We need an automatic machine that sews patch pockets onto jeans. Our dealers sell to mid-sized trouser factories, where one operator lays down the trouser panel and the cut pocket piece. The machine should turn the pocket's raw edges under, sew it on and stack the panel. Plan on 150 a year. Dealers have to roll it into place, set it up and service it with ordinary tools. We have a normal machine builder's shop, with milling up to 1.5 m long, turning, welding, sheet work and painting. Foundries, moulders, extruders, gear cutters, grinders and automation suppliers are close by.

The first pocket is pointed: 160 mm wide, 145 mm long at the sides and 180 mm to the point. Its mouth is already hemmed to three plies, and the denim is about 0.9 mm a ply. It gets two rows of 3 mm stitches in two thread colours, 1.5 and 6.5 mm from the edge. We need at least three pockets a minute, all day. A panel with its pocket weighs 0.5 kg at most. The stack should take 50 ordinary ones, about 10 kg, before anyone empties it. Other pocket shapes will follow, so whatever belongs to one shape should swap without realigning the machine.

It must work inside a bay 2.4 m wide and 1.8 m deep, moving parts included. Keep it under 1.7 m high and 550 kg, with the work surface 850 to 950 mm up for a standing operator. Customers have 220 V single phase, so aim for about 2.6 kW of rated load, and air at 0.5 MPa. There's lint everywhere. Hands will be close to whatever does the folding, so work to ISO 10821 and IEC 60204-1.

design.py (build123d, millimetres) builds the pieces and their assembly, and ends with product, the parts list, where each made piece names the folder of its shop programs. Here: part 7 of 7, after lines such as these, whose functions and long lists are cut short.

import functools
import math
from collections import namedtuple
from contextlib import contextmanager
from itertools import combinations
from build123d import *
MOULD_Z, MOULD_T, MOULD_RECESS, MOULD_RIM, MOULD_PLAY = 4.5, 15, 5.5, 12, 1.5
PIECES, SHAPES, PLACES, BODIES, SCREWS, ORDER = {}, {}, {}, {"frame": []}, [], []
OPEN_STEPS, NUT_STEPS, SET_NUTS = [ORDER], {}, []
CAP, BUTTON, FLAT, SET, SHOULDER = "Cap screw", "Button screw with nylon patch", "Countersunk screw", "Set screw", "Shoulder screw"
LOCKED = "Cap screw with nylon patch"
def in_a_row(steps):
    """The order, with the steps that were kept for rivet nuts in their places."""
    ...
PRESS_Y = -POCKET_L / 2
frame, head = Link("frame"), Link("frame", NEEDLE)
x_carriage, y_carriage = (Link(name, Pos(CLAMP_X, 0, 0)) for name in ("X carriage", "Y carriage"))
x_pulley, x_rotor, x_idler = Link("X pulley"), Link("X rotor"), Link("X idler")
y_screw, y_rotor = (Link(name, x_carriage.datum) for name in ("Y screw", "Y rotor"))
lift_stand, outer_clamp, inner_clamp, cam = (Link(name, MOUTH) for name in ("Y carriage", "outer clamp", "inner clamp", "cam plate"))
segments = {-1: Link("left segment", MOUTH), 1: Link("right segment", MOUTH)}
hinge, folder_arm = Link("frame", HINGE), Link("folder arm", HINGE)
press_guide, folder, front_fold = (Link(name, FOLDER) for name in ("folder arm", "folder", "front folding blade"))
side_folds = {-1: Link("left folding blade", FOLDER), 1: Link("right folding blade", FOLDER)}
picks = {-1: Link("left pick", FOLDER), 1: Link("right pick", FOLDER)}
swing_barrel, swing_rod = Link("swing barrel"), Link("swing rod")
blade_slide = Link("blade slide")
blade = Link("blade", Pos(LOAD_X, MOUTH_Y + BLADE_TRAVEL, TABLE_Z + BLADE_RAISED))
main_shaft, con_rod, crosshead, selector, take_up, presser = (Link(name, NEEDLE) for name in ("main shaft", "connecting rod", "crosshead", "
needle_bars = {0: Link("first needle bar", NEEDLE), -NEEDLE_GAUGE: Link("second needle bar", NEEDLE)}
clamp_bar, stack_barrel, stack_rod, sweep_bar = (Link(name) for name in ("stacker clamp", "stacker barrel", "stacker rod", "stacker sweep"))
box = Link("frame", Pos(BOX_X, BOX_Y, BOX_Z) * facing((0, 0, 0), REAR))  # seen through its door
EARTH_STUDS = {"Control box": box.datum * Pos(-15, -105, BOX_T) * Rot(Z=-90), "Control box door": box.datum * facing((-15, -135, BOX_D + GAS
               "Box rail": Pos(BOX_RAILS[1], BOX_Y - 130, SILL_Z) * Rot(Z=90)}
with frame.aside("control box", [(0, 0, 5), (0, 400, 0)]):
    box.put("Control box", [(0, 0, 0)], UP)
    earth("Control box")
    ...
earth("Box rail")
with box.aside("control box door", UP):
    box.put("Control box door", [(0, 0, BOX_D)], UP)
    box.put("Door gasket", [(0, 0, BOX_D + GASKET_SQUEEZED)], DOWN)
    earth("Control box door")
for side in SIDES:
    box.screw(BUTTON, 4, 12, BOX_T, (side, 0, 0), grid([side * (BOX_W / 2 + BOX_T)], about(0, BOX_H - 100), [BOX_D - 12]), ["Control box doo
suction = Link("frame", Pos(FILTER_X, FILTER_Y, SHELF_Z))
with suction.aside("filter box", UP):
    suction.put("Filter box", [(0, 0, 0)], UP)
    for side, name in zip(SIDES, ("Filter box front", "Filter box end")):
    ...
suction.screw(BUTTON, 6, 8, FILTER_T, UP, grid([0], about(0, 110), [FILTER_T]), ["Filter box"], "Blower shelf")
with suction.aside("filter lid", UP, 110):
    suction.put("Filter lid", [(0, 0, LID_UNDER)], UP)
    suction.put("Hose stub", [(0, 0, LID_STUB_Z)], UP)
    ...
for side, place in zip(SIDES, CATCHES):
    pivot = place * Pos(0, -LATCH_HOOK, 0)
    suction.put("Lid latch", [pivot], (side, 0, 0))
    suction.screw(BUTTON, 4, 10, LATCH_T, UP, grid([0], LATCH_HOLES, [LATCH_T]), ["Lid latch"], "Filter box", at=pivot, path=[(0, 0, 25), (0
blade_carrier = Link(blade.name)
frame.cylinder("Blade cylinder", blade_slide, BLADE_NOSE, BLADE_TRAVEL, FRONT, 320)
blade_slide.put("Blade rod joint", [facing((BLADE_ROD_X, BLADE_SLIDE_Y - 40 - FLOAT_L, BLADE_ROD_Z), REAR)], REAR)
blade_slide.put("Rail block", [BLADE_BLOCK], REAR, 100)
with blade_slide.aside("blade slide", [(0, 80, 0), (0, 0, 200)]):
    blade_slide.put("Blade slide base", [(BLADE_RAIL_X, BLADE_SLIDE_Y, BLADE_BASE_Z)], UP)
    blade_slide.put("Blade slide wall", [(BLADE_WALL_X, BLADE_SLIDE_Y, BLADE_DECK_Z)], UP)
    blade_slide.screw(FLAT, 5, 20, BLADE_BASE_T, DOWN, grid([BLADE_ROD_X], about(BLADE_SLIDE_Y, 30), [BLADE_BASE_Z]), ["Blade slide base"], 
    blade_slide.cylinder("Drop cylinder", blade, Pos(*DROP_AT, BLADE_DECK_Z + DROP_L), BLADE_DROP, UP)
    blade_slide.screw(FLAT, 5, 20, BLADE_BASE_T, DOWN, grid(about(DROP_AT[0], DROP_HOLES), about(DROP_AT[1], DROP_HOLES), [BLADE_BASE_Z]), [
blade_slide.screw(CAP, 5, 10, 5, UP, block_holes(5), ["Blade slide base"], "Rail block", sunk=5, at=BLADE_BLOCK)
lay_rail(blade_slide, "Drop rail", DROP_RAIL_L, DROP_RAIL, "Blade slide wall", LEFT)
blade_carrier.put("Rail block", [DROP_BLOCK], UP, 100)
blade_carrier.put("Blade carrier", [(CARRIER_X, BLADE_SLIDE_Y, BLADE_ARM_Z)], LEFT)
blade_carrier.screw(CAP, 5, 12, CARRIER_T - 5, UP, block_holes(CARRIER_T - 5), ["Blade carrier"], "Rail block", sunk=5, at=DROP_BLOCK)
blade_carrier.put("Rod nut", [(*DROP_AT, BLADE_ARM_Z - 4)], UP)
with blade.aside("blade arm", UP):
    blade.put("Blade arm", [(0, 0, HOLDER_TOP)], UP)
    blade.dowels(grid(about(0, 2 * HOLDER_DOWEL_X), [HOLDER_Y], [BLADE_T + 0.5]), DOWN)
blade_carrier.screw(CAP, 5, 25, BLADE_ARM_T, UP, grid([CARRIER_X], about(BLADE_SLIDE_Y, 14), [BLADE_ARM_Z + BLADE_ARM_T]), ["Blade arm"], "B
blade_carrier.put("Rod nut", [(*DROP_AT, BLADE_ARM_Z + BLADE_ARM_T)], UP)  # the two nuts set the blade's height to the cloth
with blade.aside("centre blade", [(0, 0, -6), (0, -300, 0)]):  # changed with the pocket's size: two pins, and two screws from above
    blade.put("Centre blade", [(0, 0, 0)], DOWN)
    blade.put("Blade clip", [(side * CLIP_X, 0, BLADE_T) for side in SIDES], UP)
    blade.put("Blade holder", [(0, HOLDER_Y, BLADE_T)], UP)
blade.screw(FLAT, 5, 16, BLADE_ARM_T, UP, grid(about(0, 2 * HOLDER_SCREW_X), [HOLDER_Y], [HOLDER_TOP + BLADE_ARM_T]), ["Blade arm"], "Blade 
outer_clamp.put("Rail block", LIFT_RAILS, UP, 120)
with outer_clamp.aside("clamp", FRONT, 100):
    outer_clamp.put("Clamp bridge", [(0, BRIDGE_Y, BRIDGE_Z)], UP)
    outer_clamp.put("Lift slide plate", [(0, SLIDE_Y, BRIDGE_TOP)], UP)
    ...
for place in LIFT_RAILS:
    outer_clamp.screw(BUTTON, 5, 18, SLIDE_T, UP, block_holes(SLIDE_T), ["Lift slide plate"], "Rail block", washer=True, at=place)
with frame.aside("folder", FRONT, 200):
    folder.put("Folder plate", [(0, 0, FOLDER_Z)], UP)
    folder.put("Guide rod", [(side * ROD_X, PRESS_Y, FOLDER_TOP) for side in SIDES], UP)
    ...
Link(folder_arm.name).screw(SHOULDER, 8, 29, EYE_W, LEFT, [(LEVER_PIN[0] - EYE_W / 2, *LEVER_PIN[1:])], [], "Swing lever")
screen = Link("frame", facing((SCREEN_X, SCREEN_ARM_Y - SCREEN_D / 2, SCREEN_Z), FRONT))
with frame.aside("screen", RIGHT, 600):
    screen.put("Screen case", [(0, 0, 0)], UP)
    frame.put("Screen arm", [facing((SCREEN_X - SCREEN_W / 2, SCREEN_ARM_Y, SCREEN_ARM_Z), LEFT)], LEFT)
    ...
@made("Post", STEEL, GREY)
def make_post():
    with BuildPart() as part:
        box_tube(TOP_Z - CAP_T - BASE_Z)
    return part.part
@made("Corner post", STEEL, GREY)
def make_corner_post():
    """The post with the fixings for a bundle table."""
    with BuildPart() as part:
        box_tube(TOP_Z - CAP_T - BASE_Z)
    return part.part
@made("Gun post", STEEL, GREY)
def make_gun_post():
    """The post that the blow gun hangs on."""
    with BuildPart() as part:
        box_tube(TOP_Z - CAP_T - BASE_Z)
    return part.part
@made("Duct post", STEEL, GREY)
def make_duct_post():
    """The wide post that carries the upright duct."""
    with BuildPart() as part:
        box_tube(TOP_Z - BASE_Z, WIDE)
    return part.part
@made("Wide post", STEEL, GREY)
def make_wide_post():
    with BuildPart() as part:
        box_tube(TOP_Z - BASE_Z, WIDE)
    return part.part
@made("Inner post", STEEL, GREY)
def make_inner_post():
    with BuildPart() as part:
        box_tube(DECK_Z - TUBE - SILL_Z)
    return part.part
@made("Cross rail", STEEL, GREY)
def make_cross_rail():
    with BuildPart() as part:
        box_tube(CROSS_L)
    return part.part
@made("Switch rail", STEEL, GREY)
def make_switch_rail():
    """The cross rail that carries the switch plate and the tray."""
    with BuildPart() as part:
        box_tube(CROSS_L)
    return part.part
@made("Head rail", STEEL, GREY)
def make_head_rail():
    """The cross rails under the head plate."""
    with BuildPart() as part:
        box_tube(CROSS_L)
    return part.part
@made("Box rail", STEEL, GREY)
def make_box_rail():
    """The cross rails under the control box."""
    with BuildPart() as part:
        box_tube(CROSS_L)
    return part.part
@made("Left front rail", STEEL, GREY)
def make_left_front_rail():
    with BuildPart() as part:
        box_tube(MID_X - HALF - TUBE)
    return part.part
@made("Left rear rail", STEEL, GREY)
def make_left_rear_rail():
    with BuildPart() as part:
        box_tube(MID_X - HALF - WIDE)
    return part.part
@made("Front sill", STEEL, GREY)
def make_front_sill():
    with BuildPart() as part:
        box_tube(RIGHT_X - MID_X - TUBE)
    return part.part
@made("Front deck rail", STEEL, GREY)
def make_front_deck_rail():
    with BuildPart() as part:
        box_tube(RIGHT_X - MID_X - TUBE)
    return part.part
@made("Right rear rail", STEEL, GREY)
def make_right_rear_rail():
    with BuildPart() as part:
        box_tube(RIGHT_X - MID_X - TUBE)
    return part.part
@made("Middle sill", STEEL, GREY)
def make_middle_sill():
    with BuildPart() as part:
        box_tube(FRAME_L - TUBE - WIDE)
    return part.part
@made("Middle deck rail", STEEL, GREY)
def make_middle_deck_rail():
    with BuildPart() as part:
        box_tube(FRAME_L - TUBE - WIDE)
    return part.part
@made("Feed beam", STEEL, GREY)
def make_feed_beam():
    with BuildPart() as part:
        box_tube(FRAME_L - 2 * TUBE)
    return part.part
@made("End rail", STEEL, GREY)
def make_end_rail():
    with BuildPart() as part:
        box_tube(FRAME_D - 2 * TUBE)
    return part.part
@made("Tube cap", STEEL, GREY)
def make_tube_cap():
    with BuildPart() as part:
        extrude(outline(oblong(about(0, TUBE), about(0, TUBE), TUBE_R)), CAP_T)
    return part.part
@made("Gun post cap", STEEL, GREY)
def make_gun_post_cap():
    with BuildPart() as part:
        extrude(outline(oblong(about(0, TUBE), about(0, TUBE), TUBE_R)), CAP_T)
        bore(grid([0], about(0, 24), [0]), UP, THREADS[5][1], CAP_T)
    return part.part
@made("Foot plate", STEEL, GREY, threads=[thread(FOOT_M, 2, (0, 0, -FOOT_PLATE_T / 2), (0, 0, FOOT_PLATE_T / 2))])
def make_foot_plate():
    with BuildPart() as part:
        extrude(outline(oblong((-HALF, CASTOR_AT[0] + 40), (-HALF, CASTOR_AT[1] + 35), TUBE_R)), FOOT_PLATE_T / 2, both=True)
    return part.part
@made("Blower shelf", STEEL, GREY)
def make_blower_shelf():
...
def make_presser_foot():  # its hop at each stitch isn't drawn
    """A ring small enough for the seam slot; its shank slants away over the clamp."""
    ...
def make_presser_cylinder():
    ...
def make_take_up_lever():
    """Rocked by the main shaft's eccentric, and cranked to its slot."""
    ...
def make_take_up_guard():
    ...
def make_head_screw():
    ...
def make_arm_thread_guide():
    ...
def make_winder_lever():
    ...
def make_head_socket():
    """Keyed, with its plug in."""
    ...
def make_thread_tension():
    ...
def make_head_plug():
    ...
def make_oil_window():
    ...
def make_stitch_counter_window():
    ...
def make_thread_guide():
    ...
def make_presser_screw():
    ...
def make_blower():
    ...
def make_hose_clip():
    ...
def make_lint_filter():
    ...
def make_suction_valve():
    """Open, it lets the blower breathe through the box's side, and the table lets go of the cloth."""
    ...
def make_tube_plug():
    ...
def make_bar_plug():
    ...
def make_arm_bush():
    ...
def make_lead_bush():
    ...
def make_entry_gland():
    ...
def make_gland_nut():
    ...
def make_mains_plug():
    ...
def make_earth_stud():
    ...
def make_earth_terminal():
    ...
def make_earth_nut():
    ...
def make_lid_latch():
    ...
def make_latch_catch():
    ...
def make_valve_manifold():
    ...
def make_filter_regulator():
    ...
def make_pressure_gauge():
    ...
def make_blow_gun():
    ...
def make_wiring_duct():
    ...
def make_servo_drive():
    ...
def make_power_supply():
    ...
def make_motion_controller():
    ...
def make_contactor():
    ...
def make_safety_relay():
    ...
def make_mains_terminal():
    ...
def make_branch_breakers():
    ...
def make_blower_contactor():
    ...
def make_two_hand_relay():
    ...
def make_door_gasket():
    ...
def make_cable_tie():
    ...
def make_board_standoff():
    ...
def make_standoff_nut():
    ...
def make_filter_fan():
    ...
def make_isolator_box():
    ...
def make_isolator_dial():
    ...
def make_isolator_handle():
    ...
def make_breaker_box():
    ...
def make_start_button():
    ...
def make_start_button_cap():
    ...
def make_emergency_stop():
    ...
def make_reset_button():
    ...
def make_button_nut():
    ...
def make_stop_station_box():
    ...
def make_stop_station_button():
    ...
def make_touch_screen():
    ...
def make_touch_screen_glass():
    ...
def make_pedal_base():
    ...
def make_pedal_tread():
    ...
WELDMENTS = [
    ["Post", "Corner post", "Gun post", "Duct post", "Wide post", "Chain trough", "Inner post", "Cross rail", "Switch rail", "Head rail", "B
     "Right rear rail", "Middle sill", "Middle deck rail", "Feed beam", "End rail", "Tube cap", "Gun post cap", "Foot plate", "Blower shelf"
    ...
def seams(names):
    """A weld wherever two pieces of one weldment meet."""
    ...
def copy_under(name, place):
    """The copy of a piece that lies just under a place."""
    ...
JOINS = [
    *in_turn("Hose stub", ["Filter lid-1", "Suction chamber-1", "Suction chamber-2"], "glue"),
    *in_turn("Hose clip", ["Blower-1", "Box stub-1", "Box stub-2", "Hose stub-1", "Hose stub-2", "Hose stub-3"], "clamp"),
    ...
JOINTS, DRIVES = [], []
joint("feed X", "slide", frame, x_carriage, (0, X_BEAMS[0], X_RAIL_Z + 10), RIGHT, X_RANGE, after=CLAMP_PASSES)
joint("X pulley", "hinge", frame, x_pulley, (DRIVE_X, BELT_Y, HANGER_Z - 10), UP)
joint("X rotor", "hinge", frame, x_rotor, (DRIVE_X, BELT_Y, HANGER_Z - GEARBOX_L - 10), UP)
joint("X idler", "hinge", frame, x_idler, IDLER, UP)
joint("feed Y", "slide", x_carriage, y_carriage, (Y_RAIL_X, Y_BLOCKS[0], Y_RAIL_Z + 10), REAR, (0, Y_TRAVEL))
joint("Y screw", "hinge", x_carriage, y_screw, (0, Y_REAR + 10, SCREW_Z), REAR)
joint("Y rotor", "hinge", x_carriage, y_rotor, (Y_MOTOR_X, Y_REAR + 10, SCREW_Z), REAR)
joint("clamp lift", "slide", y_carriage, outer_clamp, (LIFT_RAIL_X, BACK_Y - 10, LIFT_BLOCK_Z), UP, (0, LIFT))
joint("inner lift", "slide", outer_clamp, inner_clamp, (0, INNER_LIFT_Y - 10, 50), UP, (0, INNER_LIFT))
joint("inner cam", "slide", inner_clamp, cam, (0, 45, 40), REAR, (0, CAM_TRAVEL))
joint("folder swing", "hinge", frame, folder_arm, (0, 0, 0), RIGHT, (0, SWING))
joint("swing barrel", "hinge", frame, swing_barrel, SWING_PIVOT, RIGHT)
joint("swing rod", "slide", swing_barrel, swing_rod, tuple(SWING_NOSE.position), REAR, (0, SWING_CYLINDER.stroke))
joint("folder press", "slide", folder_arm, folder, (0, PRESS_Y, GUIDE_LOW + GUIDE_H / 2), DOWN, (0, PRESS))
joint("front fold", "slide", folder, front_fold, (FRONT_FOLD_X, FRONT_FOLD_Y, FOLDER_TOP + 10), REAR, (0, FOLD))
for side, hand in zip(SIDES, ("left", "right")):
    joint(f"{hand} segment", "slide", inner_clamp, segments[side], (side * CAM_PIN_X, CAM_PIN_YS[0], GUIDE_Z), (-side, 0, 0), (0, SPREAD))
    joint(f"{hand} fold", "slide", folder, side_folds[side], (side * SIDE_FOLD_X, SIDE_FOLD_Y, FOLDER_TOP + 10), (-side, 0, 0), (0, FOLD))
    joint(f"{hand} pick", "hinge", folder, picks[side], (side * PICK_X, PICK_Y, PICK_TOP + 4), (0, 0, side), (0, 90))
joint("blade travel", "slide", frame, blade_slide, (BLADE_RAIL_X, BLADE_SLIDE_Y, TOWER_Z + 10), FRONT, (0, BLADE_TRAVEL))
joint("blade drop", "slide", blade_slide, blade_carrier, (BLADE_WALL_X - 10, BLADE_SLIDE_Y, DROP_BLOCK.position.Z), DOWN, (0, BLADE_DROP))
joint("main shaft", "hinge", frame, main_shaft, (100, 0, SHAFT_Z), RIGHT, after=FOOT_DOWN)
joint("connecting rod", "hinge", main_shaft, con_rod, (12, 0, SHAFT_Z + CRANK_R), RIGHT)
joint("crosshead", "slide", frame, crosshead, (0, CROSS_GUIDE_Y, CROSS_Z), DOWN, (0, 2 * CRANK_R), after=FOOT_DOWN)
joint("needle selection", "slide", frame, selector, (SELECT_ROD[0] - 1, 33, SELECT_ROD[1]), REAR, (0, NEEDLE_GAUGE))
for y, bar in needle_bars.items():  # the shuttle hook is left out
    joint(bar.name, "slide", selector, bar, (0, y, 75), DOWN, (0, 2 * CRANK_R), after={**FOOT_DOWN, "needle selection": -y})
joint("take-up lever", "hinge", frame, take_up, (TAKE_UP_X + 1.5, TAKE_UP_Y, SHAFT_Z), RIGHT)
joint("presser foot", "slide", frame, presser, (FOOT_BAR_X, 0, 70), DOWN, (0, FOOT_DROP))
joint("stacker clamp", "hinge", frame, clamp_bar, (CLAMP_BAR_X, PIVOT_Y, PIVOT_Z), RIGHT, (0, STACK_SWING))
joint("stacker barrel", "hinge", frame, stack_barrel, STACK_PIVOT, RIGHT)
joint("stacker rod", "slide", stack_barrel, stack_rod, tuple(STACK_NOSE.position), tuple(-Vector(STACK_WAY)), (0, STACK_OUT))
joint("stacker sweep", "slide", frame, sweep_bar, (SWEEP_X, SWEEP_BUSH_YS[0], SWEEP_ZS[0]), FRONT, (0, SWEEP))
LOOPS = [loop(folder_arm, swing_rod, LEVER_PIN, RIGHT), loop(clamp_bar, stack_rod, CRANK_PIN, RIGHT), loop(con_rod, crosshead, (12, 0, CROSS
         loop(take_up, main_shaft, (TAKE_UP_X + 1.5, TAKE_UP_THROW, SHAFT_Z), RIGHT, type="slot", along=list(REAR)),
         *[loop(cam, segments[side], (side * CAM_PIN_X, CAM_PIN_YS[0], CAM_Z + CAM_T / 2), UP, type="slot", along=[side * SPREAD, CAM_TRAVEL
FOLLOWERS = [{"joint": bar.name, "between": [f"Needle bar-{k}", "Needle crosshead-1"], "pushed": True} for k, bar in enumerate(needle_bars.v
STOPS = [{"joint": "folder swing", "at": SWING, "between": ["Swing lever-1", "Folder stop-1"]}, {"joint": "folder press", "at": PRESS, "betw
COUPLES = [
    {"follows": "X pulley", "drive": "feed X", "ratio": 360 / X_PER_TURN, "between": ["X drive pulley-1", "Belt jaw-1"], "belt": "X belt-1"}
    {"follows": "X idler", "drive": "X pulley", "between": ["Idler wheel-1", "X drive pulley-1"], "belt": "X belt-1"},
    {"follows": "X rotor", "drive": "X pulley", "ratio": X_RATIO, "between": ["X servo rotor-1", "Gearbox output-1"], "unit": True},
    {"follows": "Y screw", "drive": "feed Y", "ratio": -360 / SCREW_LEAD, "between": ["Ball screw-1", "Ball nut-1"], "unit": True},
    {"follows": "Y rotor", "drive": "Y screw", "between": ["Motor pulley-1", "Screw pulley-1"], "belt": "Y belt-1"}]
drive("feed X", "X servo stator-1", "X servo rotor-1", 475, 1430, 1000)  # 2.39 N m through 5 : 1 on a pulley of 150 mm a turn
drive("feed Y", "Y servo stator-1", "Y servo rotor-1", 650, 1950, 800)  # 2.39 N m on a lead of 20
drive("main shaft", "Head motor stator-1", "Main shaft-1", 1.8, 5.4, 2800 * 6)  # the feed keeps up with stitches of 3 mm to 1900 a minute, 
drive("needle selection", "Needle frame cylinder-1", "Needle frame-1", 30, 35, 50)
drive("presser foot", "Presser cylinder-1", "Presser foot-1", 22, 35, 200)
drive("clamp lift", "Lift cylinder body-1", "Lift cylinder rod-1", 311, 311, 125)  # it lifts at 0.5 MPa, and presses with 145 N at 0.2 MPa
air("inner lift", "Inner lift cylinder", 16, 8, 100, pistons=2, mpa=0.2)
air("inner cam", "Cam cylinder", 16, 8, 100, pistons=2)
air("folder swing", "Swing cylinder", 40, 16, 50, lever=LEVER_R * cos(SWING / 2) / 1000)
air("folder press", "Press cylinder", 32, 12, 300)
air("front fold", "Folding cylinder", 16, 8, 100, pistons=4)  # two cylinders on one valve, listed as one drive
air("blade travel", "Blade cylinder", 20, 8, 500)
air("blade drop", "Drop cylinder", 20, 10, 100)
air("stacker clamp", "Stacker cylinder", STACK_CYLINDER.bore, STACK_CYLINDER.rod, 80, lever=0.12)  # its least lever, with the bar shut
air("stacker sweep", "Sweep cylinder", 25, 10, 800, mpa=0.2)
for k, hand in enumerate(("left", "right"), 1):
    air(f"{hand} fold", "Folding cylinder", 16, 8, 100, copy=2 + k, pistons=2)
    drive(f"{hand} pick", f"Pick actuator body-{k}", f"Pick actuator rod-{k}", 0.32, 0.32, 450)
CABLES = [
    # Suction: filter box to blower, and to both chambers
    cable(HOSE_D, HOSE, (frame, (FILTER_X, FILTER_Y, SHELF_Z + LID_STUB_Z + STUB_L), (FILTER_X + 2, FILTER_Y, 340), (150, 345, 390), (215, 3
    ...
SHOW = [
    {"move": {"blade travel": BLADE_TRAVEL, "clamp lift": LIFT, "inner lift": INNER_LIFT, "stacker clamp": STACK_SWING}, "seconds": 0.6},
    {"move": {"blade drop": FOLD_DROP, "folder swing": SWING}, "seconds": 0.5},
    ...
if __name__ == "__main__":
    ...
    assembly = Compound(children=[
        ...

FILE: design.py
        *[at * make_suction_chamber() for at in PLACES["Suction chamber"]],  # Suction chamber
        *[at * make_hose_stub() for at in PLACES["Hose stub"]],  # Hose stub
        *[at * make_box_stub() for at in PLACES["Box stub"]],  # Box stub
        *[at * make_filter_box() for at in PLACES["Filter box"]],  # Filter box
        *[at * make_filter_box_end() for at in PLACES["Filter box end"]],  # Filter box end
        *[at * make_filter_box_front() for at in PLACES["Filter box front"]],  # Filter box front
        *[at * make_filter_box_top() for at in PLACES["Filter box top"]],  # Filter box top
        *[at * make_lid_gasket() for at in PLACES["Lid gasket"]],  # Lid gasket
        *[at * make_filter_lid() for at in PLACES["Filter lid"]],  # Filter lid
        *[at * make_control_box() for at in PLACES["Control box"]],  # Control box
        *[at * make_control_box_door() for at in PLACES["Control box door"]],  # Control box door
        *[at * make_valve_board() for at in PLACES["Valve board"]],  # Valve board
        *[at * make_switch_plate() for at in PLACES["Switch plate"]],  # Switch plate
        *[at * make_sill_block() for at in PLACES["Sill block"]],  # Sill block
        *[at * make_head_plate() for at in PLACES["Head plate"]],  # Head plate
        *[at * make_head_jack() for at in PLACES["Head jack"]],  # Head jack
        *[at * make_head_spacer() for at in PLACES["Head spacer"]],  # Head spacer
        *[at * make_x_plate() for at in PLACES["X plate"]],  # X plate
        *[at * make_belt_block() for at in PLACES["Belt block"]],  # Belt block
        *[at * make_belt_jaw() for at in PLACES["Belt jaw"]],  # Belt jaw
        *[at * make_nut_bracket() for at in PLACES["Nut bracket"]],  # Nut bracket
        *[at * make_rear_bearing_plate() for at in PLACES["Rear bearing plate"]],  # Rear bearing plate
        *[at * make_bearing_retainer() for at in PLACES["Bearing retainer"]],  # Bearing retainer
        *[at * make_front_bearing_plate() for at in PLACES["Front bearing plate"]],  # Front bearing plate
        *[at * make_y_motor_plate() for at in PLACES["Y motor plate"]],  # Y motor plate
        *[at * make_belt_guard() for at in PLACES["Belt guard"]],  # Belt guard
        *[at * make_y_plate() for at in PLACES["Y plate"]],  # Y plate
        *[at * make_y_striker() for at in PLACES["Y striker"]],  # Y striker
        *[at * make_column() for at in PLACES["Column"]],  # Column
        *[at * make_arm_cheek() for at in PLACES["Arm cheek"]],  # Arm cheek
        *[at * make_arm_top_plate() for at in PLACES["Arm top plate"]],  # Arm top plate
        *[at * make_lift_back_plate() for at in PLACES["Lift back plate"]],  # Lift back plate
        *[at * make_lift_slide_plate() for at in PLACES["Lift slide plate"]],  # Lift slide plate
        *[at * make_lift_gusset() for at in PLACES["Lift gusset"]],  # Lift gusset
        *[at * make_lift_lug() for at in PLACES["Lift lug"]],  # Lift lug
        *[at * make_clamp_bridge() for at in PLACES["Clamp bridge"]],  # Clamp bridge
        *[at * make_clamp_arm() for at in PLACES["Clamp arm"]],  # Clamp arm
        *[at * make_outer_clamp_plate() for at in PLACES["Outer clamp plate"]],  # Outer clamp plate
        *[at * make_outer_sponge() for at in PLACES["Outer sponge"]],  # Outer sponge
        *[at * make_clamp_strip() for at in PLACES["Clamp strip"]],  # Clamp strip
        *[at * make_inner_lift_block() for at in PLACES["Inner lift block"]],  # Inner lift block
        *[at * make_inner_cheek() for at in PLACES["Inner cheek"]],  # Inner cheek
        *[at * make_inner_arm() for at in PLACES["Inner arm"]],  # Inner arm
        *[at * make_inner_mount() for at in PLACES["Inner mount"]],  # Inner mount
        *[at * make_inner_guide_plate() for at in PLACES["Inner guide plate"]],  # Inner guide plate
        *[at * make_cam_plate() for at in PLACES["Cam plate"]],  # Cam plate
        *[at * make_cam_lug() for at in PLACES["Cam lug"]],  # Cam lug
        *[at * make_centre_segment() for at in PLACES["Centre segment"]],  # Centre segment
        *[at * make_side_segment() for at in PLACES["Side segment"]],  # Side segment
        *[at * make_centre_sponge() for at in PLACES["Centre sponge"]],  # Centre sponge
        *[at * make_side_sponge() for at in PLACES["Side sponge"]],  # Side sponge
        *[at * make_blade_slide_base() for at in PLACES["Blade slide base"]],  # Blade slide base
        *[at * make_blade_slide_wall() for at in PLACES["Blade slide wall"]],  # Blade slide wall
        *[at * make_blade_carrier() for at in PLACES["Blade carrier"]],  # Blade carrier
        *[at * make_blade_arm() for at in PLACES["Blade arm"]],  # Blade arm
        *[at * make_blade_holder() for at in PLACES["Blade holder"]],  # Blade holder
        *[at * make_centre_blade() for at in PLACES["Centre blade"]],  # Centre blade
        *[at * make_blade_clip() for at in PLACES["Blade clip"]],  # Blade clip
        *[at * make_hinge_shaft() for at in PLACES["Hinge shaft"]],  # Hinge shaft
        *[at * make_hinge_spacer() for at in PLACES["Hinge spacer"]],  # Hinge spacer
        *[at * make_hinge_housing() for at in PLACES["Hinge housing"]],  # Hinge housing
        *[at * make_folder_arm() for at in PLACES["Folder arm"]],  # Folder arm
        *[at * make_swing_lever() for at in PLACES["Swing lever"]],  # Swing lever
        *[at * make_guide_block() for at in PLACES["Guide block"]],  # Guide block
        *[at * make_guide_rod() for at in PLACES["Guide rod"]],  # Guide rod
        *[at * make_rod_yoke() for at in PLACES["Rod yoke"]],  # Rod yoke
        *[at * make_yoke_block() for at in PLACES["Yoke block"]],  # Yoke block
        *[at * make_press_rod_spacer() for at in PLACES["Press rod spacer"]],  # Press rod spacer
        *[at * make_folder_plate() for at in PLACES["Folder plate"]],  # Folder plate
        *[at * make_pocket_mould() for at in PLACES["Pocket mould"]],  # Pocket mould
        *[at * make_side_folding_blade() for at in PLACES["Side folding blade"]],  # Side folding blade
        *[at * make_front_folding_blade() for at in PLACES["Front folding blade"]],  # Front folding blade
        *[at * make_pick_slide() for at in PLACES["Pick slide"]],  # Pick slide
        *[at * make_corner_pick() for at in PLACES["Corner pick"]],  # Corner pick
        *[at * make_pick_hub() for at in PLACES["Pick hub"]],  # Pick hub
        *[at * make_stacker_post() for at in PLACES["Stacker post"]],  # Stacker post
        *[at * make_stacker_upright() for at in PLACES["Stacker upright"]],  # Stacker upright
        *[at * make_stacker_lower_plate() for at in PLACES["Stacker lower plate"]],  # Stacker lower plate
        *[at * make_stacker_upper_plate() for at in PLACES["Stacker upper plate"]],  # Stacker upper plate
        *[at * make_pivot_pad() for at in PLACES["Pivot pad"]],  # Pivot pad
        *[at * make_stacker_lug() for at in PLACES["Stacker lug"]],  # Stacker lug
        *[at * make_lower_rest_bar() for at in PLACES["Lower rest bar"]],  # Lower rest bar
        *[at * make_rest_bar() for at in PLACES["Rest bar"]],  # Rest bar
        *[at * make_clamp_bar() for at in PLACES["Clamp bar"]],  # Clamp bar
        *[at * make_sweep_bar() for at in PLACES["Sweep bar"]],  # Sweep bar
        *[at * make_stacker_crank() for at in PLACES["Stacker crank"]],  # Stacker crank
        *[at * make_sweep_plate() for at in PLACES["Sweep plate"]],  # Sweep plate
        *[at * make_sweep_bracket() for at in PLACES["Sweep bracket"]],  # Sweep bracket
        *[at * make_sweep_yoke() for at in PLACES["Sweep yoke"]],  # Sweep yoke
        *[at * make_sweep_rod() for at in PLACES["Sweep rod"]],  # Sweep rod
        *[at * make_sweep_tie() for at in PLACES["Sweep tie"]],  # Sweep tie
        *[at * make_sweep_block() for at in PLACES["Sweep block"]],  # Sweep block
        *[at * make_washer_m4() for at in PLACES["Washer M4"]],  # Washer M4
        *[at * make_washer_m5() for at in PLACES["Washer M5"]],  # Washer M5
        *[at * make_washer_m8() for at in PLACES["Washer M8"]],  # Washer M8
        *[at * make_rivet_nut_m4() for at in PLACES["Rivet nut M4"]],  # Rivet nut M4
        *[at * make_rivet_nut_m5() for at in PLACES["Rivet nut M5"]],  # Rivet nut M5
        *[at * make_rivet_nut_m6() for at in PLACES["Rivet nut M6"]],  # Rivet nut M6
        *[at * make_foot_base() for at in PLACES["Foot base"]],  # Foot base
        *[at * make_foot_stud() for at in PLACES["Foot stud"]],  # Foot stud
        *[at * make_foot_nut() for at in PLACES["Foot nut"]],  # Foot nut
        *[at * make_rod_nut() for at in PLACES["Rod nut"]],  # Rod nut
        *[at * make_folder_stop() for at in PLACES["Folder stop"]],  # Folder stop
        *[at * make_folder_stop_nut() for at in PLACES["Folder stop nut"]],  # Folder stop nut
        *[at * make_press_stop() for at in PLACES["Press stop"]],  # Press stop
        *[at * make_press_stop_nut() for at in PLACES["Press stop nut"]],  # Press stop nut
        *[at * make_dowel_pin() for at in PLACES["Dowel pin"]],  # Dowel pin
        *[at * make_castor_fork() for at in PLACES["Castor fork"]],  # Castor fork
        *[at * make_castor_wheel() for at in PLACES["Castor wheel"]],  # Castor wheel
        *[at * make_screw_bearing_inner_ring() for at in PLACES["Screw bearing inner ring"]],  # Screw bearing inner ring
        *[at * make_screw_bearing_outer_ring() for at in PLACES["Screw bearing outer ring"]],  # Screw bearing outer ring
        *[at * make_thrust_bearing_inner_ring() for at in PLACES["Thrust bearing inner ring"]],  # Thrust bearing inner ring
        *[at * make_thrust_bearing_outer_ring() for at in PLACES["Thrust bearing outer ring"]],  # Thrust bearing outer ring
        *[at * make_hinge_bearing_inner_ring() for at in PLACES["Hinge bearing inner ring"]],  # Hinge bearing inner ring
        *[at * make_hinge_bearing_outer_ring() for at in PLACES["Hinge bearing outer ring"]],  # Hinge bearing outer ring
        *[at * make_ball_bush() for at in PLACES["Ball bush"]],  # Ball bush
        *[at * make_bush_housing() for at in PLACES["Bush housing"]],  # Bush housing
        *[at * make_crank_bush() for at in PLACES["Crank bush"]],  # Crank bush
        *[at * make_cam_bush() for at in PLACES["Cam bush"]],  # Cam bush
        *[at * make_hub_key() for at in PLACES["Hub key"]],  # Hub key
        *[at * make_long_key() for at in PLACES["Long key"]],  # Long key
        *[at * make_screw_key() for at in PLACES["Screw key"]],  # Screw key
        *[at * make_x_rail() for at in PLACES["X rail"]],  # X rail
        *[at * make_y_rail() for at in PLACES["Y rail"]],  # Y rail
        *[at * make_lift_rail() for at in PLACES["Lift rail"]],  # Lift rail
        *[at * make_inner_rail() for at in PLACES["Inner rail"]],  # Inner rail
        *[at * make_blade_rail() for at in PLACES["Blade rail"]],  # Blade rail
        *[at * make_drop_rail() for at in PLACES["Drop rail"]],  # Drop rail
        *[at * make_rail_block() for at in PLACES["Rail block"]],  # Rail block
        *[at * make_pad_bedding() for at in PLACES["Pad bedding"]],  # Pad bedding
        *[at * make_end_buffer() for at in PLACES["End buffer"]],  # End buffer
        *[at * make_y_buffer() for at in PLACES["Y buffer"]],  # Y buffer
        *[at * make_guard_standoff() for at in PLACES["Guard standoff"]],  # Guard standoff
        *[at * make_home_switch() for at in PLACES["Home switch"]],  # Home switch
        *[at * make_switch_nut() for at in PLACES["Switch nut"]],  # Switch nut
        *[at * make_chain_end() for at in PLACES["Chain end"]],  # Chain end
        *[at * make_x_servo_stator() for at in PLACES["X servo stator"]],  # X servo stator
        *[at * make_x_servo_rotor() for at in PLACES["X servo rotor"]],  # X servo rotor
        *[at * make_y_servo_stator() for at in PLACES["Y servo stator"]],  # Y servo stator
        *[at * make_y_servo_rotor() for at in PLACES["Y servo rotor"]],  # Y servo rotor
        *[at * make_gearbox_case() for at in PLACES["Gearbox case"]],  # Gearbox case
        *[at * make_gearbox_output() for at in PLACES["Gearbox output"]],  # Gearbox output
        *[at * make_x_drive_pulley() for at in PLACES["X drive pulley"]],  # X drive pulley
        *[at * make_screw_pulley() for at in PLACES["Screw pulley"]],  # Screw pulley
        *[at * make_motor_pulley() for at in PLACES["Motor pulley"]],  # Motor pulley
        *[at * make_idler_wheel() for at in PLACES["Idler wheel"]],  # Idler wheel
        *[at * make_idler_sleeve() for at in PLACES["Idler sleeve"]],  # Idler sleeve
        *[at * make_x_belt() for at in PLACES["X belt"]],  # X belt
        *[at * make_y_belt() for at in PLACES["Y belt"]],  # Y belt
        *[at * make_ball_screw() for at in PLACES["Ball screw"]],  # Ball screw
        *[at * make_ball_nut() for at in PLACES["Ball nut"]],  # Ball nut
        *[at * make_bearing_lock_nut() for at in PLACES["Bearing lock nut"]],  # Bearing lock nut
        *[at * make_folding_cylinder_body() for at in PLACES["Folding cylinder body"]],  # Folding cylinder body
        *[at * make_folding_cylinder_rod() for at in PLACES["Folding cylinder rod"]],  # Folding cylinder rod
        *[at * make_cam_cylinder_body() for at in PLACES["Cam cylinder body"]],  # Cam cylinder body
        *[at * make_cam_cylinder_rod() for at in PLACES["Cam cylinder rod"]],  # Cam cylinder rod
        *[at * make_inner_lift_cylinder_body() for at in PLACES["Inner lift cylinder body"]],  # Inner lift cylinder body
        *[at * make_inner_lift_cylinder_rod() for at in PLACES["Inner lift cylinder rod"]],  # Inner lift cylinder rod
        *[at * make_drop_cylinder_body() for at in PLACES["Drop cylinder body"]],  # Drop cylinder body
        *[at * make_drop_cylinder_rod() for at in PLACES["Drop cylinder rod"]],  # Drop cylinder rod
        *[at * make_lift_cylinder_body() for at in PLACES["Lift cylinder body"]],  # Lift cylinder body
        *[at * make_lift_cylinder_rod() for at in PLACES["Lift cylinder rod"]],  # Lift cylinder rod
        *[at * make_press_cylinder_body() for at in PLACES["Press cylinder body"]],  # Press cylinder body
        *[at * make_press_cylinder_rod() for at in PLACES["Press cylinder rod"]],  # Press cylinder rod
        *[at * make_swing_cylinder_body() for at in PLACES["Swing cylinder body"]],  # Swing cylinder body
        *[at * make_swing_cylinder_rod() for at in PLACES["Swing cylinder rod"]],  # Swing cylinder rod
        *[at * make_swing_rod_eye() for at in PLACES["Swing rod eye"]],  # Swing rod eye
        *[at * make_stacker_cylinder_body() for at in PLACES["Stacker cylinder body"]],  # Stacker cylinder body
        *[at * make_stacker_cylinder_rod() for at in PLACES["Stacker cylinder rod"]],  # Stacker cylinder rod
        *[at * make_stacker_rod_eye() for at in PLACES["Stacker rod eye"]],  # Stacker rod eye
        *[at * make_blade_cylinder_body() for at in PLACES["Blade cylinder body"]],  # Blade cylinder body
        *[at * make_blade_cylinder_rod() for at in PLACES["Blade cylinder rod"]],  # Blade cylinder rod
        *[at * make_sweep_cylinder_body() for at in PLACES["Sweep cylinder body"]],  # Sweep cylinder body
        *[at * make_sweep_cylinder_rod() for at in PLACES["Sweep cylinder rod"]],  # Sweep cylinder rod
        *[at * make_blade_rod_joint() for at in PLACES["Blade rod joint"]],  # Blade rod joint
        *[at * make_sweep_rod_joint() for at in PLACES["Sweep rod joint"]],  # Sweep rod joint
        *[at * make_nose_nut() for at in PLACES["Nose nut"]],  # Nose nut
        *[at * make_pick_actuator_body() for at in PLACES["Pick actuator body"]],  # Pick actuator body
        *[at * make_pick_actuator_rod() for at in PLACES["Pick actuator rod"]],  # Pick actuator rod
        *[at * make_pick_knob() for at in PLACES["Pick knob"]],  # Pick knob
        *[at * make_jig_knob() for at in PLACES["Jig knob"]],  # Jig knob
        *[at * make_strip_knob() for at in PLACES["Strip knob"]],  # Strip knob
        *[at * make_tube_manifold() for at in PLACES["Tube manifold"]],  # Tube manifold
        *[at * make_laser_marker() for at in PLACES["Laser marker"]],  # Laser marker
        *[at * make_thick_sleeve() for at in PLACES["Thick sleeve"]],  # Thick sleeve
        *[at * make_thin_sleeve() for at in PLACES["Thin sleeve"]],  # Thin sleeve
        *[at * make_head_casting() for at in PLACES["Head casting"]],  # Head casting
        *[at * make_head_face_plate() for at in PLACES["Head face plate"]],  # Head face plate
        *[at * make_head_motor_cover() for at in PLACES["Head motor cover"]],  # Head motor cover
        *[at * make_head_motor_stator() for at in PLACES["Head motor stator"]],  # Head motor stator
        *[at * make_main_shaft() for at in PLACES["Main shaft"]],  # Main shaft
        *[at * make_connecting_rod() for at in PLACES["Connecting rod"]],  # Connecting rod
        *[at * make_needle_crosshead() for at in PLACES["Needle crosshead"]],  # Needle crosshead
        *[at * make_needle_frame() for at in PLACES["Needle frame"]],  # Needle frame
        *[at * make_needle_frame_cylinder() for at in PLACES["Needle frame cylinder"]],  # Needle frame cylinder
        *[at * make_needle_bar() for at in PLACES["Needle bar"]],  # Needle bar
        *[at * make_needle_plate() for at in PLACES["Needle plate"]],  # Needle plate

        *[at * make_presser_foot() for at in PLACES["Presser foot"]],  # Presser foot
        *[at * make_presser_cylinder() for at in PLACES["Presser cylinder"]],  # Presser cylinder
        *[at * make_take_up_lever() for at in PLACES["Take-up lever"]],  # Take-up lever
        *[at * make_take_up_guard() for at in PLACES["Take-up guard"]],  # Take-up guard
        *[at * make_head_screw() for at in PLACES["Head screw"]],  # Head screw
        *[at * make_arm_thread_guide() for at in PLACES["Arm thread guide"]],  # Arm thread guide
        *[at * make_winder_lever() for at in PLACES["Winder lever"]],  # Winder lever
        *[at * make_head_socket() for at in PLACES["Head socket"]],  # Head socket
        *[at * make_thread_tension() for at in PLACES["Thread tension"]],  # Thread tension
        *[at * make_head_plug() for at in PLACES["Head plug"]],  # Head plug
        *[at * make_oil_window() for at in PLACES["Oil window"]],  # Oil window
        *[at * make_stitch_counter_window() for at in PLACES["Stitch counter window"]],  # Stitch counter window
        *[at * make_thread_guide() for at in PLACES["Thread guide"]],  # Thread guide
        *[at * make_presser_screw() for at in PLACES["Presser screw"]],  # Presser screw
        *[at * make_blower() for at in PLACES["Blower"]],  # Blower
        *[at * make_hose_clip() for at in PLACES["Hose clip"]],  # Hose clip
        *[at * make_lint_filter() for at in PLACES["Lint filter"]],  # Lint filter
        *[at * make_suction_valve() for at in PLACES["Suction valve"]],  # Suction valve
        *[at * make_tube_plug() for at in PLACES["Tube plug"]],  # Tube plug
        *[at * make_bar_plug() for at in PLACES["Bar plug"]],  # Bar plug
        *[at * make_arm_bush() for at in PLACES["Arm bush"]],  # Arm bush
        *[at * make_lead_bush() for at in PLACES["Lead bush"]],  # Lead bush
        *[at * make_entry_gland() for at in PLACES["Entry gland"]],  # Entry gland
        *[at * make_gland_nut() for at in PLACES["Gland nut"]],  # Gland nut
        *[at * make_mains_plug() for at in PLACES["Mains plug"]],  # Mains plug
        *[at * make_earth_stud() for at in PLACES["Earth stud"]],  # Earth stud
        *[at * make_earth_terminal() for at in PLACES["Earth terminal"]],  # Earth terminal
        *[at * make_earth_nut() for at in PLACES["Earth nut"]],  # Earth nut
        *[at * make_lid_latch() for at in PLACES["Lid latch"]],  # Lid latch
        *[at * make_latch_catch() for at in PLACES["Latch catch"]],  # Latch catch
        *[at * make_valve_manifold() for at in PLACES["Valve manifold"]],  # Valve manifold
        *[at * make_filter_regulator() for at in PLACES["Filter regulator"]],  # Filter regulator
        *[at * make_pressure_gauge() for at in PLACES["Pressure gauge"]],  # Pressure gauge
        *[at * make_blow_gun() for at in PLACES["Blow gun"]],  # Blow gun
        *[at * make_wiring_duct() for at in PLACES["Wiring duct"]],  # Wiring duct
        *[at * make_servo_drive() for at in PLACES["Servo drive"]],  # Servo drive
        *[at * make_power_supply() for at in PLACES["Power supply"]],  # Power supply
        *[at * make_motion_controller() for at in PLACES["Motion controller"]],  # Motion controller
        *[at * make_contactor() for at in PLACES["Contactor"]],  # Contactor
        *[at * make_safety_relay() for at in PLACES["Safety relay"]],  # Safety relay
        *[at * make_mains_terminal() for at in PLACES["Mains terminal"]],  # Mains terminal
        *[at * make_branch_breakers() for at in PLACES["Branch breakers"]],  # Branch breakers
        *[at * make_blower_contactor() for at in PLACES["Blower contactor"]],  # Blower contactor
        *[at * make_two_hand_relay() for at in PLACES["Two-hand relay"]],  # Two-hand relay
        *[at * make_door_gasket() for at in PLACES["Door gasket"]],  # Door gasket
        *[at * make_cable_tie() for at in PLACES["Cable tie"]],  # Cable tie
        *[at * make_board_standoff() for at in PLACES["Board standoff"]],  # Board standoff
        *[at * make_standoff_nut() for at in PLACES["Standoff nut"]],  # Standoff nut
        *[at * make_filter_fan() for at in PLACES["Filter fan"]],  # Filter fan
        *[at * make_isolator_box() for at in PLACES["Isolator box"]],  # Isolator box
        *[at * make_isolator_dial() for at in PLACES["Isolator dial"]],  # Isolator dial
        *[at * make_isolator_handle() for at in PLACES["Isolator handle"]],  # Isolator handle
        *[at * make_breaker_box() for at in PLACES["Breaker box"]],  # Breaker box
        *[at * make_start_button() for at in PLACES["Start button"]],  # Start button
        *[at * make_start_button_cap() for at in PLACES["Start button cap"]],  # Start button cap
        *[at * make_emergency_stop() for at in PLACES["Emergency stop"]],  # Emergency stop
        *[at * make_reset_button() for at in PLACES["Reset button"]],  # Reset button
        *[at * make_button_nut() for at in PLACES["Button nut"]],  # Button nut
        *[at * make_stop_station_box() for at in PLACES["Stop station box"]],  # Stop station box
        *[at * make_stop_station_button() for at in PLACES["Stop station button"]],  # Stop station button
        *[at * make_touch_screen() for at in PLACES["Touch screen"]],  # Touch screen
        *[at * make_touch_screen_glass() for at in PLACES["Touch screen glass"]],  # Touch screen glass
        *[at * make_pedal_base() for at in PLACES["Pedal base"]],  # Pedal base
        *[at * make_pedal_tread() for at in PLACES["Pedal tread"]],  # Pedal tread
        *[at * make_screw(BUTTON, 3, 6) for at in PLACES["Button screw with nylon patch M3x6"]],  # Button screw with nylon patch M3x6
        *[at * make_screw(BUTTON, 3, 8) for at in PLACES["Button screw with nylon patch M3x8"]],  # Button screw with nylon patch M3x8
        *[at * make_screw(BUTTON, 4, 6) for at in PLACES["Button screw with nylon patch M4x6"]],  # Button screw with nylon patch M4x6
        *[at * make_screw(BUTTON, 4, 8) for at in PLACES["Button screw with nylon patch M4x8"]],  # Button screw with nylon patch M4x8
        *[at * make_screw(BUTTON, 4, 10) for at in PLACES["Button screw with nylon patch M4x10"]],  # Button screw with nylon patch M4x10
        *[at * make_screw(BUTTON, 4, 12) for at in PLACES["Button screw with nylon patch M4x12"]],  # Button screw with nylon patch M4x12
        *[at * make_screw(BUTTON, 4, 16) for at in PLACES["Button screw with nylon patch M4x16"]],  # Button screw with nylon patch M4x16
        *[at * make_screw(BUTTON, 5, 10) for at in PLACES["Button screw with nylon patch M5x10"]],  # Button screw with nylon patch M5x10
        *[at * make_screw(BUTTON, 5, 12) for at in PLACES["Button screw with nylon patch M5x12"]],  # Button screw with nylon patch M5x12
        *[at * make_screw(BUTTON, 5, 18) for at in PLACES["Button screw with nylon patch M5x18"]],  # Button screw with nylon patch M5x18
        *[at * make_screw(BUTTON, 5, 35) for at in PLACES["Button screw with nylon patch M5x35"]],  # Button screw with nylon patch M5x35
        *[at * make_screw(BUTTON, 6, 8) for at in PLACES["Button screw with nylon patch M6x8"]],  # Button screw with nylon patch M6x8
        *[at * make_screw(BUTTON, 6, 16) for at in PLACES["Button screw with nylon patch M6x16"]],  # Button screw with nylon patch M6x16
        *[at * make_screw(BUTTON, 6, 20) for at in PLACES["Button screw with nylon patch M6x20"]],  # Button screw with nylon patch M6x20
        *[at * make_screw(CAP, 3, 10) for at in PLACES["Cap screw M3x10"]],  # Cap screw M3x10
        *[at * make_screw(CAP, 4, 12) for at in PLACES["Cap screw M4x12"]],  # Cap screw M4x12
        *[at * make_screw(CAP, 4, 20) for at in PLACES["Cap screw M4x20"]],  # Cap screw M4x20
        *[at * make_screw(CAP, 4, 25) for at in PLACES["Cap screw M4x25"]],  # Cap screw M4x25
        *[at * make_screw(CAP, 4, 30) for at in PLACES["Cap screw M4x30"]],  # Cap screw M4x30
        *[at * make_screw(CAP, 4, 35) for at in PLACES["Cap screw M4x35"]],  # Cap screw M4x35
        *[at * make_screw(CAP, 4, 50) for at in PLACES["Cap screw M4x50"]],  # Cap screw M4x50
        *[at * make_screw(CAP, 5, 10) for at in PLACES["Cap screw M5x10"]],  # Cap screw M5x10
        *[at * make_screw(CAP, 5, 12) for at in PLACES["Cap screw M5x12"]],  # Cap screw M5x12

        *[at * make_screw(CAP, 5, 16) for at in PLACES["Cap screw M5x16"]],  # Cap screw M5x16
        *[at * make_screw(CAP, 5, 20) for at in PLACES["Cap screw M5x20"]],  # Cap screw M5x20
        *[at * make_screw(CAP, 5, 25) for at in PLACES["Cap screw M5x25"]],  # Cap screw M5x25
        *[at * make_screw(CAP, 5, 30) for at in PLACES["Cap screw M5x30"]],  # Cap screw M5x30
        *[at * make_screw(CAP, 5, 40) for at in PLACES["Cap screw M5x40"]],  # Cap screw M5x40
        *[at * make_screw(CAP, 5, 60) for at in PLACES["Cap screw M5x60"]],  # Cap screw M5x60
        *[at * make_screw(CAP, 6, 10) for at in PLACES["Cap screw M6x10"]],  # Cap screw M6x10
        *[at * make_screw(CAP, 6, 12) for at in PLACES["Cap screw M6x12"]],  # Cap screw M6x12
        *[at * make_screw(CAP, 6, 16) for at in PLACES["Cap screw M6x16"]],  # Cap screw M6x16
        *[at * make_screw(CAP, 6, 20) for at in PLACES["Cap screw M6x20"]],  # Cap screw M6x20
        *[at * make_screw(CAP, 6, 25) for at in PLACES["Cap screw M6x25"]],  # Cap screw M6x25
        *[at * make_screw(CAP, 6, 30) for at in PLACES["Cap screw M6x30"]],  # Cap screw M6x30
        *[at * make_screw(CAP, 6, 55) for at in PLACES["Cap screw M6x55"]],  # Cap screw M6x55
        *[at * make_screw(CAP, 8, 20) for at in PLACES["Cap screw M8x20"]],  # Cap screw M8x20
        *[at * make_screw(CAP, 8, 25) for at in PLACES["Cap screw M8x25"]],  # Cap screw M8x25
        *[at * make_screw(CAP, 8, 30) for at in PLACES["Cap screw M8x30"]],  # Cap screw M8x30
        *[at * make_screw(CAP, 8, 40) for at in PLACES["Cap screw M8x40"]],  # Cap screw M8x40
        *[at * make_screw(CAP, 8, 45) for at in PLACES["Cap screw M8x45"]],  # Cap screw M8x45
        *[at * make_screw(CAP, 8, 90) for at in PLACES["Cap screw M8x90"]],  # Cap screw M8x90
        *[at * make_screw(LOCKED, 10, 60) for at in PLACES["Cap screw with nylon patch M10x60"]],  # Cap screw with nylon patch M10x60
        *[at * make_screw(FLAT, 3, 8) for at in PLACES["Countersunk screw M3x8"]],  # Countersunk screw M3x8
        *[at * make_screw(FLAT, 3, 10) for at in PLACES["Countersunk screw M3x10"]],  # Countersunk screw M3x10
        *[at * make_screw(FLAT, 3, 25) for at in PLACES["Countersunk screw M3x25"]],  # Countersunk screw M3x25
        *[at * make_screw(FLAT, 4, 10) for at in PLACES["Countersunk screw M4x10"]],  # Countersunk screw M4x10
        *[at * make_screw(FLAT, 4, 12) for at in PLACES["Countersunk screw M4x12"]],  # Countersunk screw M4x12
        *[at * make_screw(FLAT, 4, 16) for at in PLACES["Countersunk screw M4x16"]],  # Countersunk screw M4x16
        *[at * make_screw(FLAT, 5, 16) for at in PLACES["Countersunk screw M5x16"]],  # Countersunk screw M5x16
        *[at * make_screw(FLAT, 5, 20) for at in PLACES["Countersunk screw M5x20"]],  # Countersunk screw M5x20
        *[at * make_screw(FLAT, 5, 25) for at in PLACES["Countersunk screw M5x25"]],  # Countersunk screw M5x25
        *[at * make_screw(SET, 3, 4) for at in PLACES["Set screw M3x4"]],  # Set screw M3x4
        *[at * make_screw(SET, 5, 5) for at in PLACES["Set screw M5x5"]],  # Set screw M5x5
        *[at * make_screw(SET, 5, 6) for at in PLACES["Set screw M5x6"]],  # Set screw M5x6
        *[at * make_screw(SET, 5, 8) for at in PLACES["Set screw M5x8"]],  # Set screw M5x8
        *[at * make_screw(SET, 5, 14) for at in PLACES["Set screw M5x14"]],  # Set screw M5x14
        *[at * make_screw(SET, 6, 8) for at in PLACES["Set screw M6x8"]],  # Set screw M6x8
        *[at * make_screw(SET, 6, 10) for at in PLACES["Set screw M6x10"]],  # Set screw M6x10
        *[at * make_screw(SET, 8, 10) for at in PLACES["Set screw M8x10"]],  # Set screw M8x10
        *[at * make_screw(SHOULDER, 4, 11.5, 7) for at in PLACES["Shoulder screw M4x11.5"]],  # Shoulder screw M4x11.5
        *[at * make_screw(SHOULDER, 8, 29, 16) for at in PLACES["Shoulder screw M8x29"]],  # Shoulder screw M8x29
        *[at * make_screw(SHOULDER, 12, 48, 30) for at in PLACES["Shoulder screw M12x48"]],  # Shoulder screw M12x48
    ])

    product = {
        "name": "Automatic two-needle jeans pocket setter",
        "yearly": 150,
        "pieces": PIECES,
        "bodies": BODIES,
        "joins": [weld for names in WELDMENTS for weld in seams(names)] + JOINS
                 + [[copy, copy_under(name, place), "crimp"] for copy, place, name in SET_NUTS],  # a rivet nut is upset in its hole
        "joints": JOINTS,
        "stops": STOPS,
        "loops": LOOPS,
        "followers": FOLLOWERS,
        "couples": COUPLES,
        "drives": DRIVES,
        "tools": [{"on": "Outer clamp plate-1", "at": outer_clamp.point((0, PRESS_Y, 0)), "payload_kg": 0.5},
                  {"on": "Pocket mould-1", "at": folder.point((0, PRESS_Y, MOULD_Z)), "payload_kg": 0.05}],
        "cables": CABLES,
        "order": in_a_row(ORDER),
        "show": SHOW,
        "beside": ["Pedal base-1", "Pedal tread-1", "Mains plug-1"],
        "spec": {"grams": 477000, "volts": 220, "watts": 2600},
    }
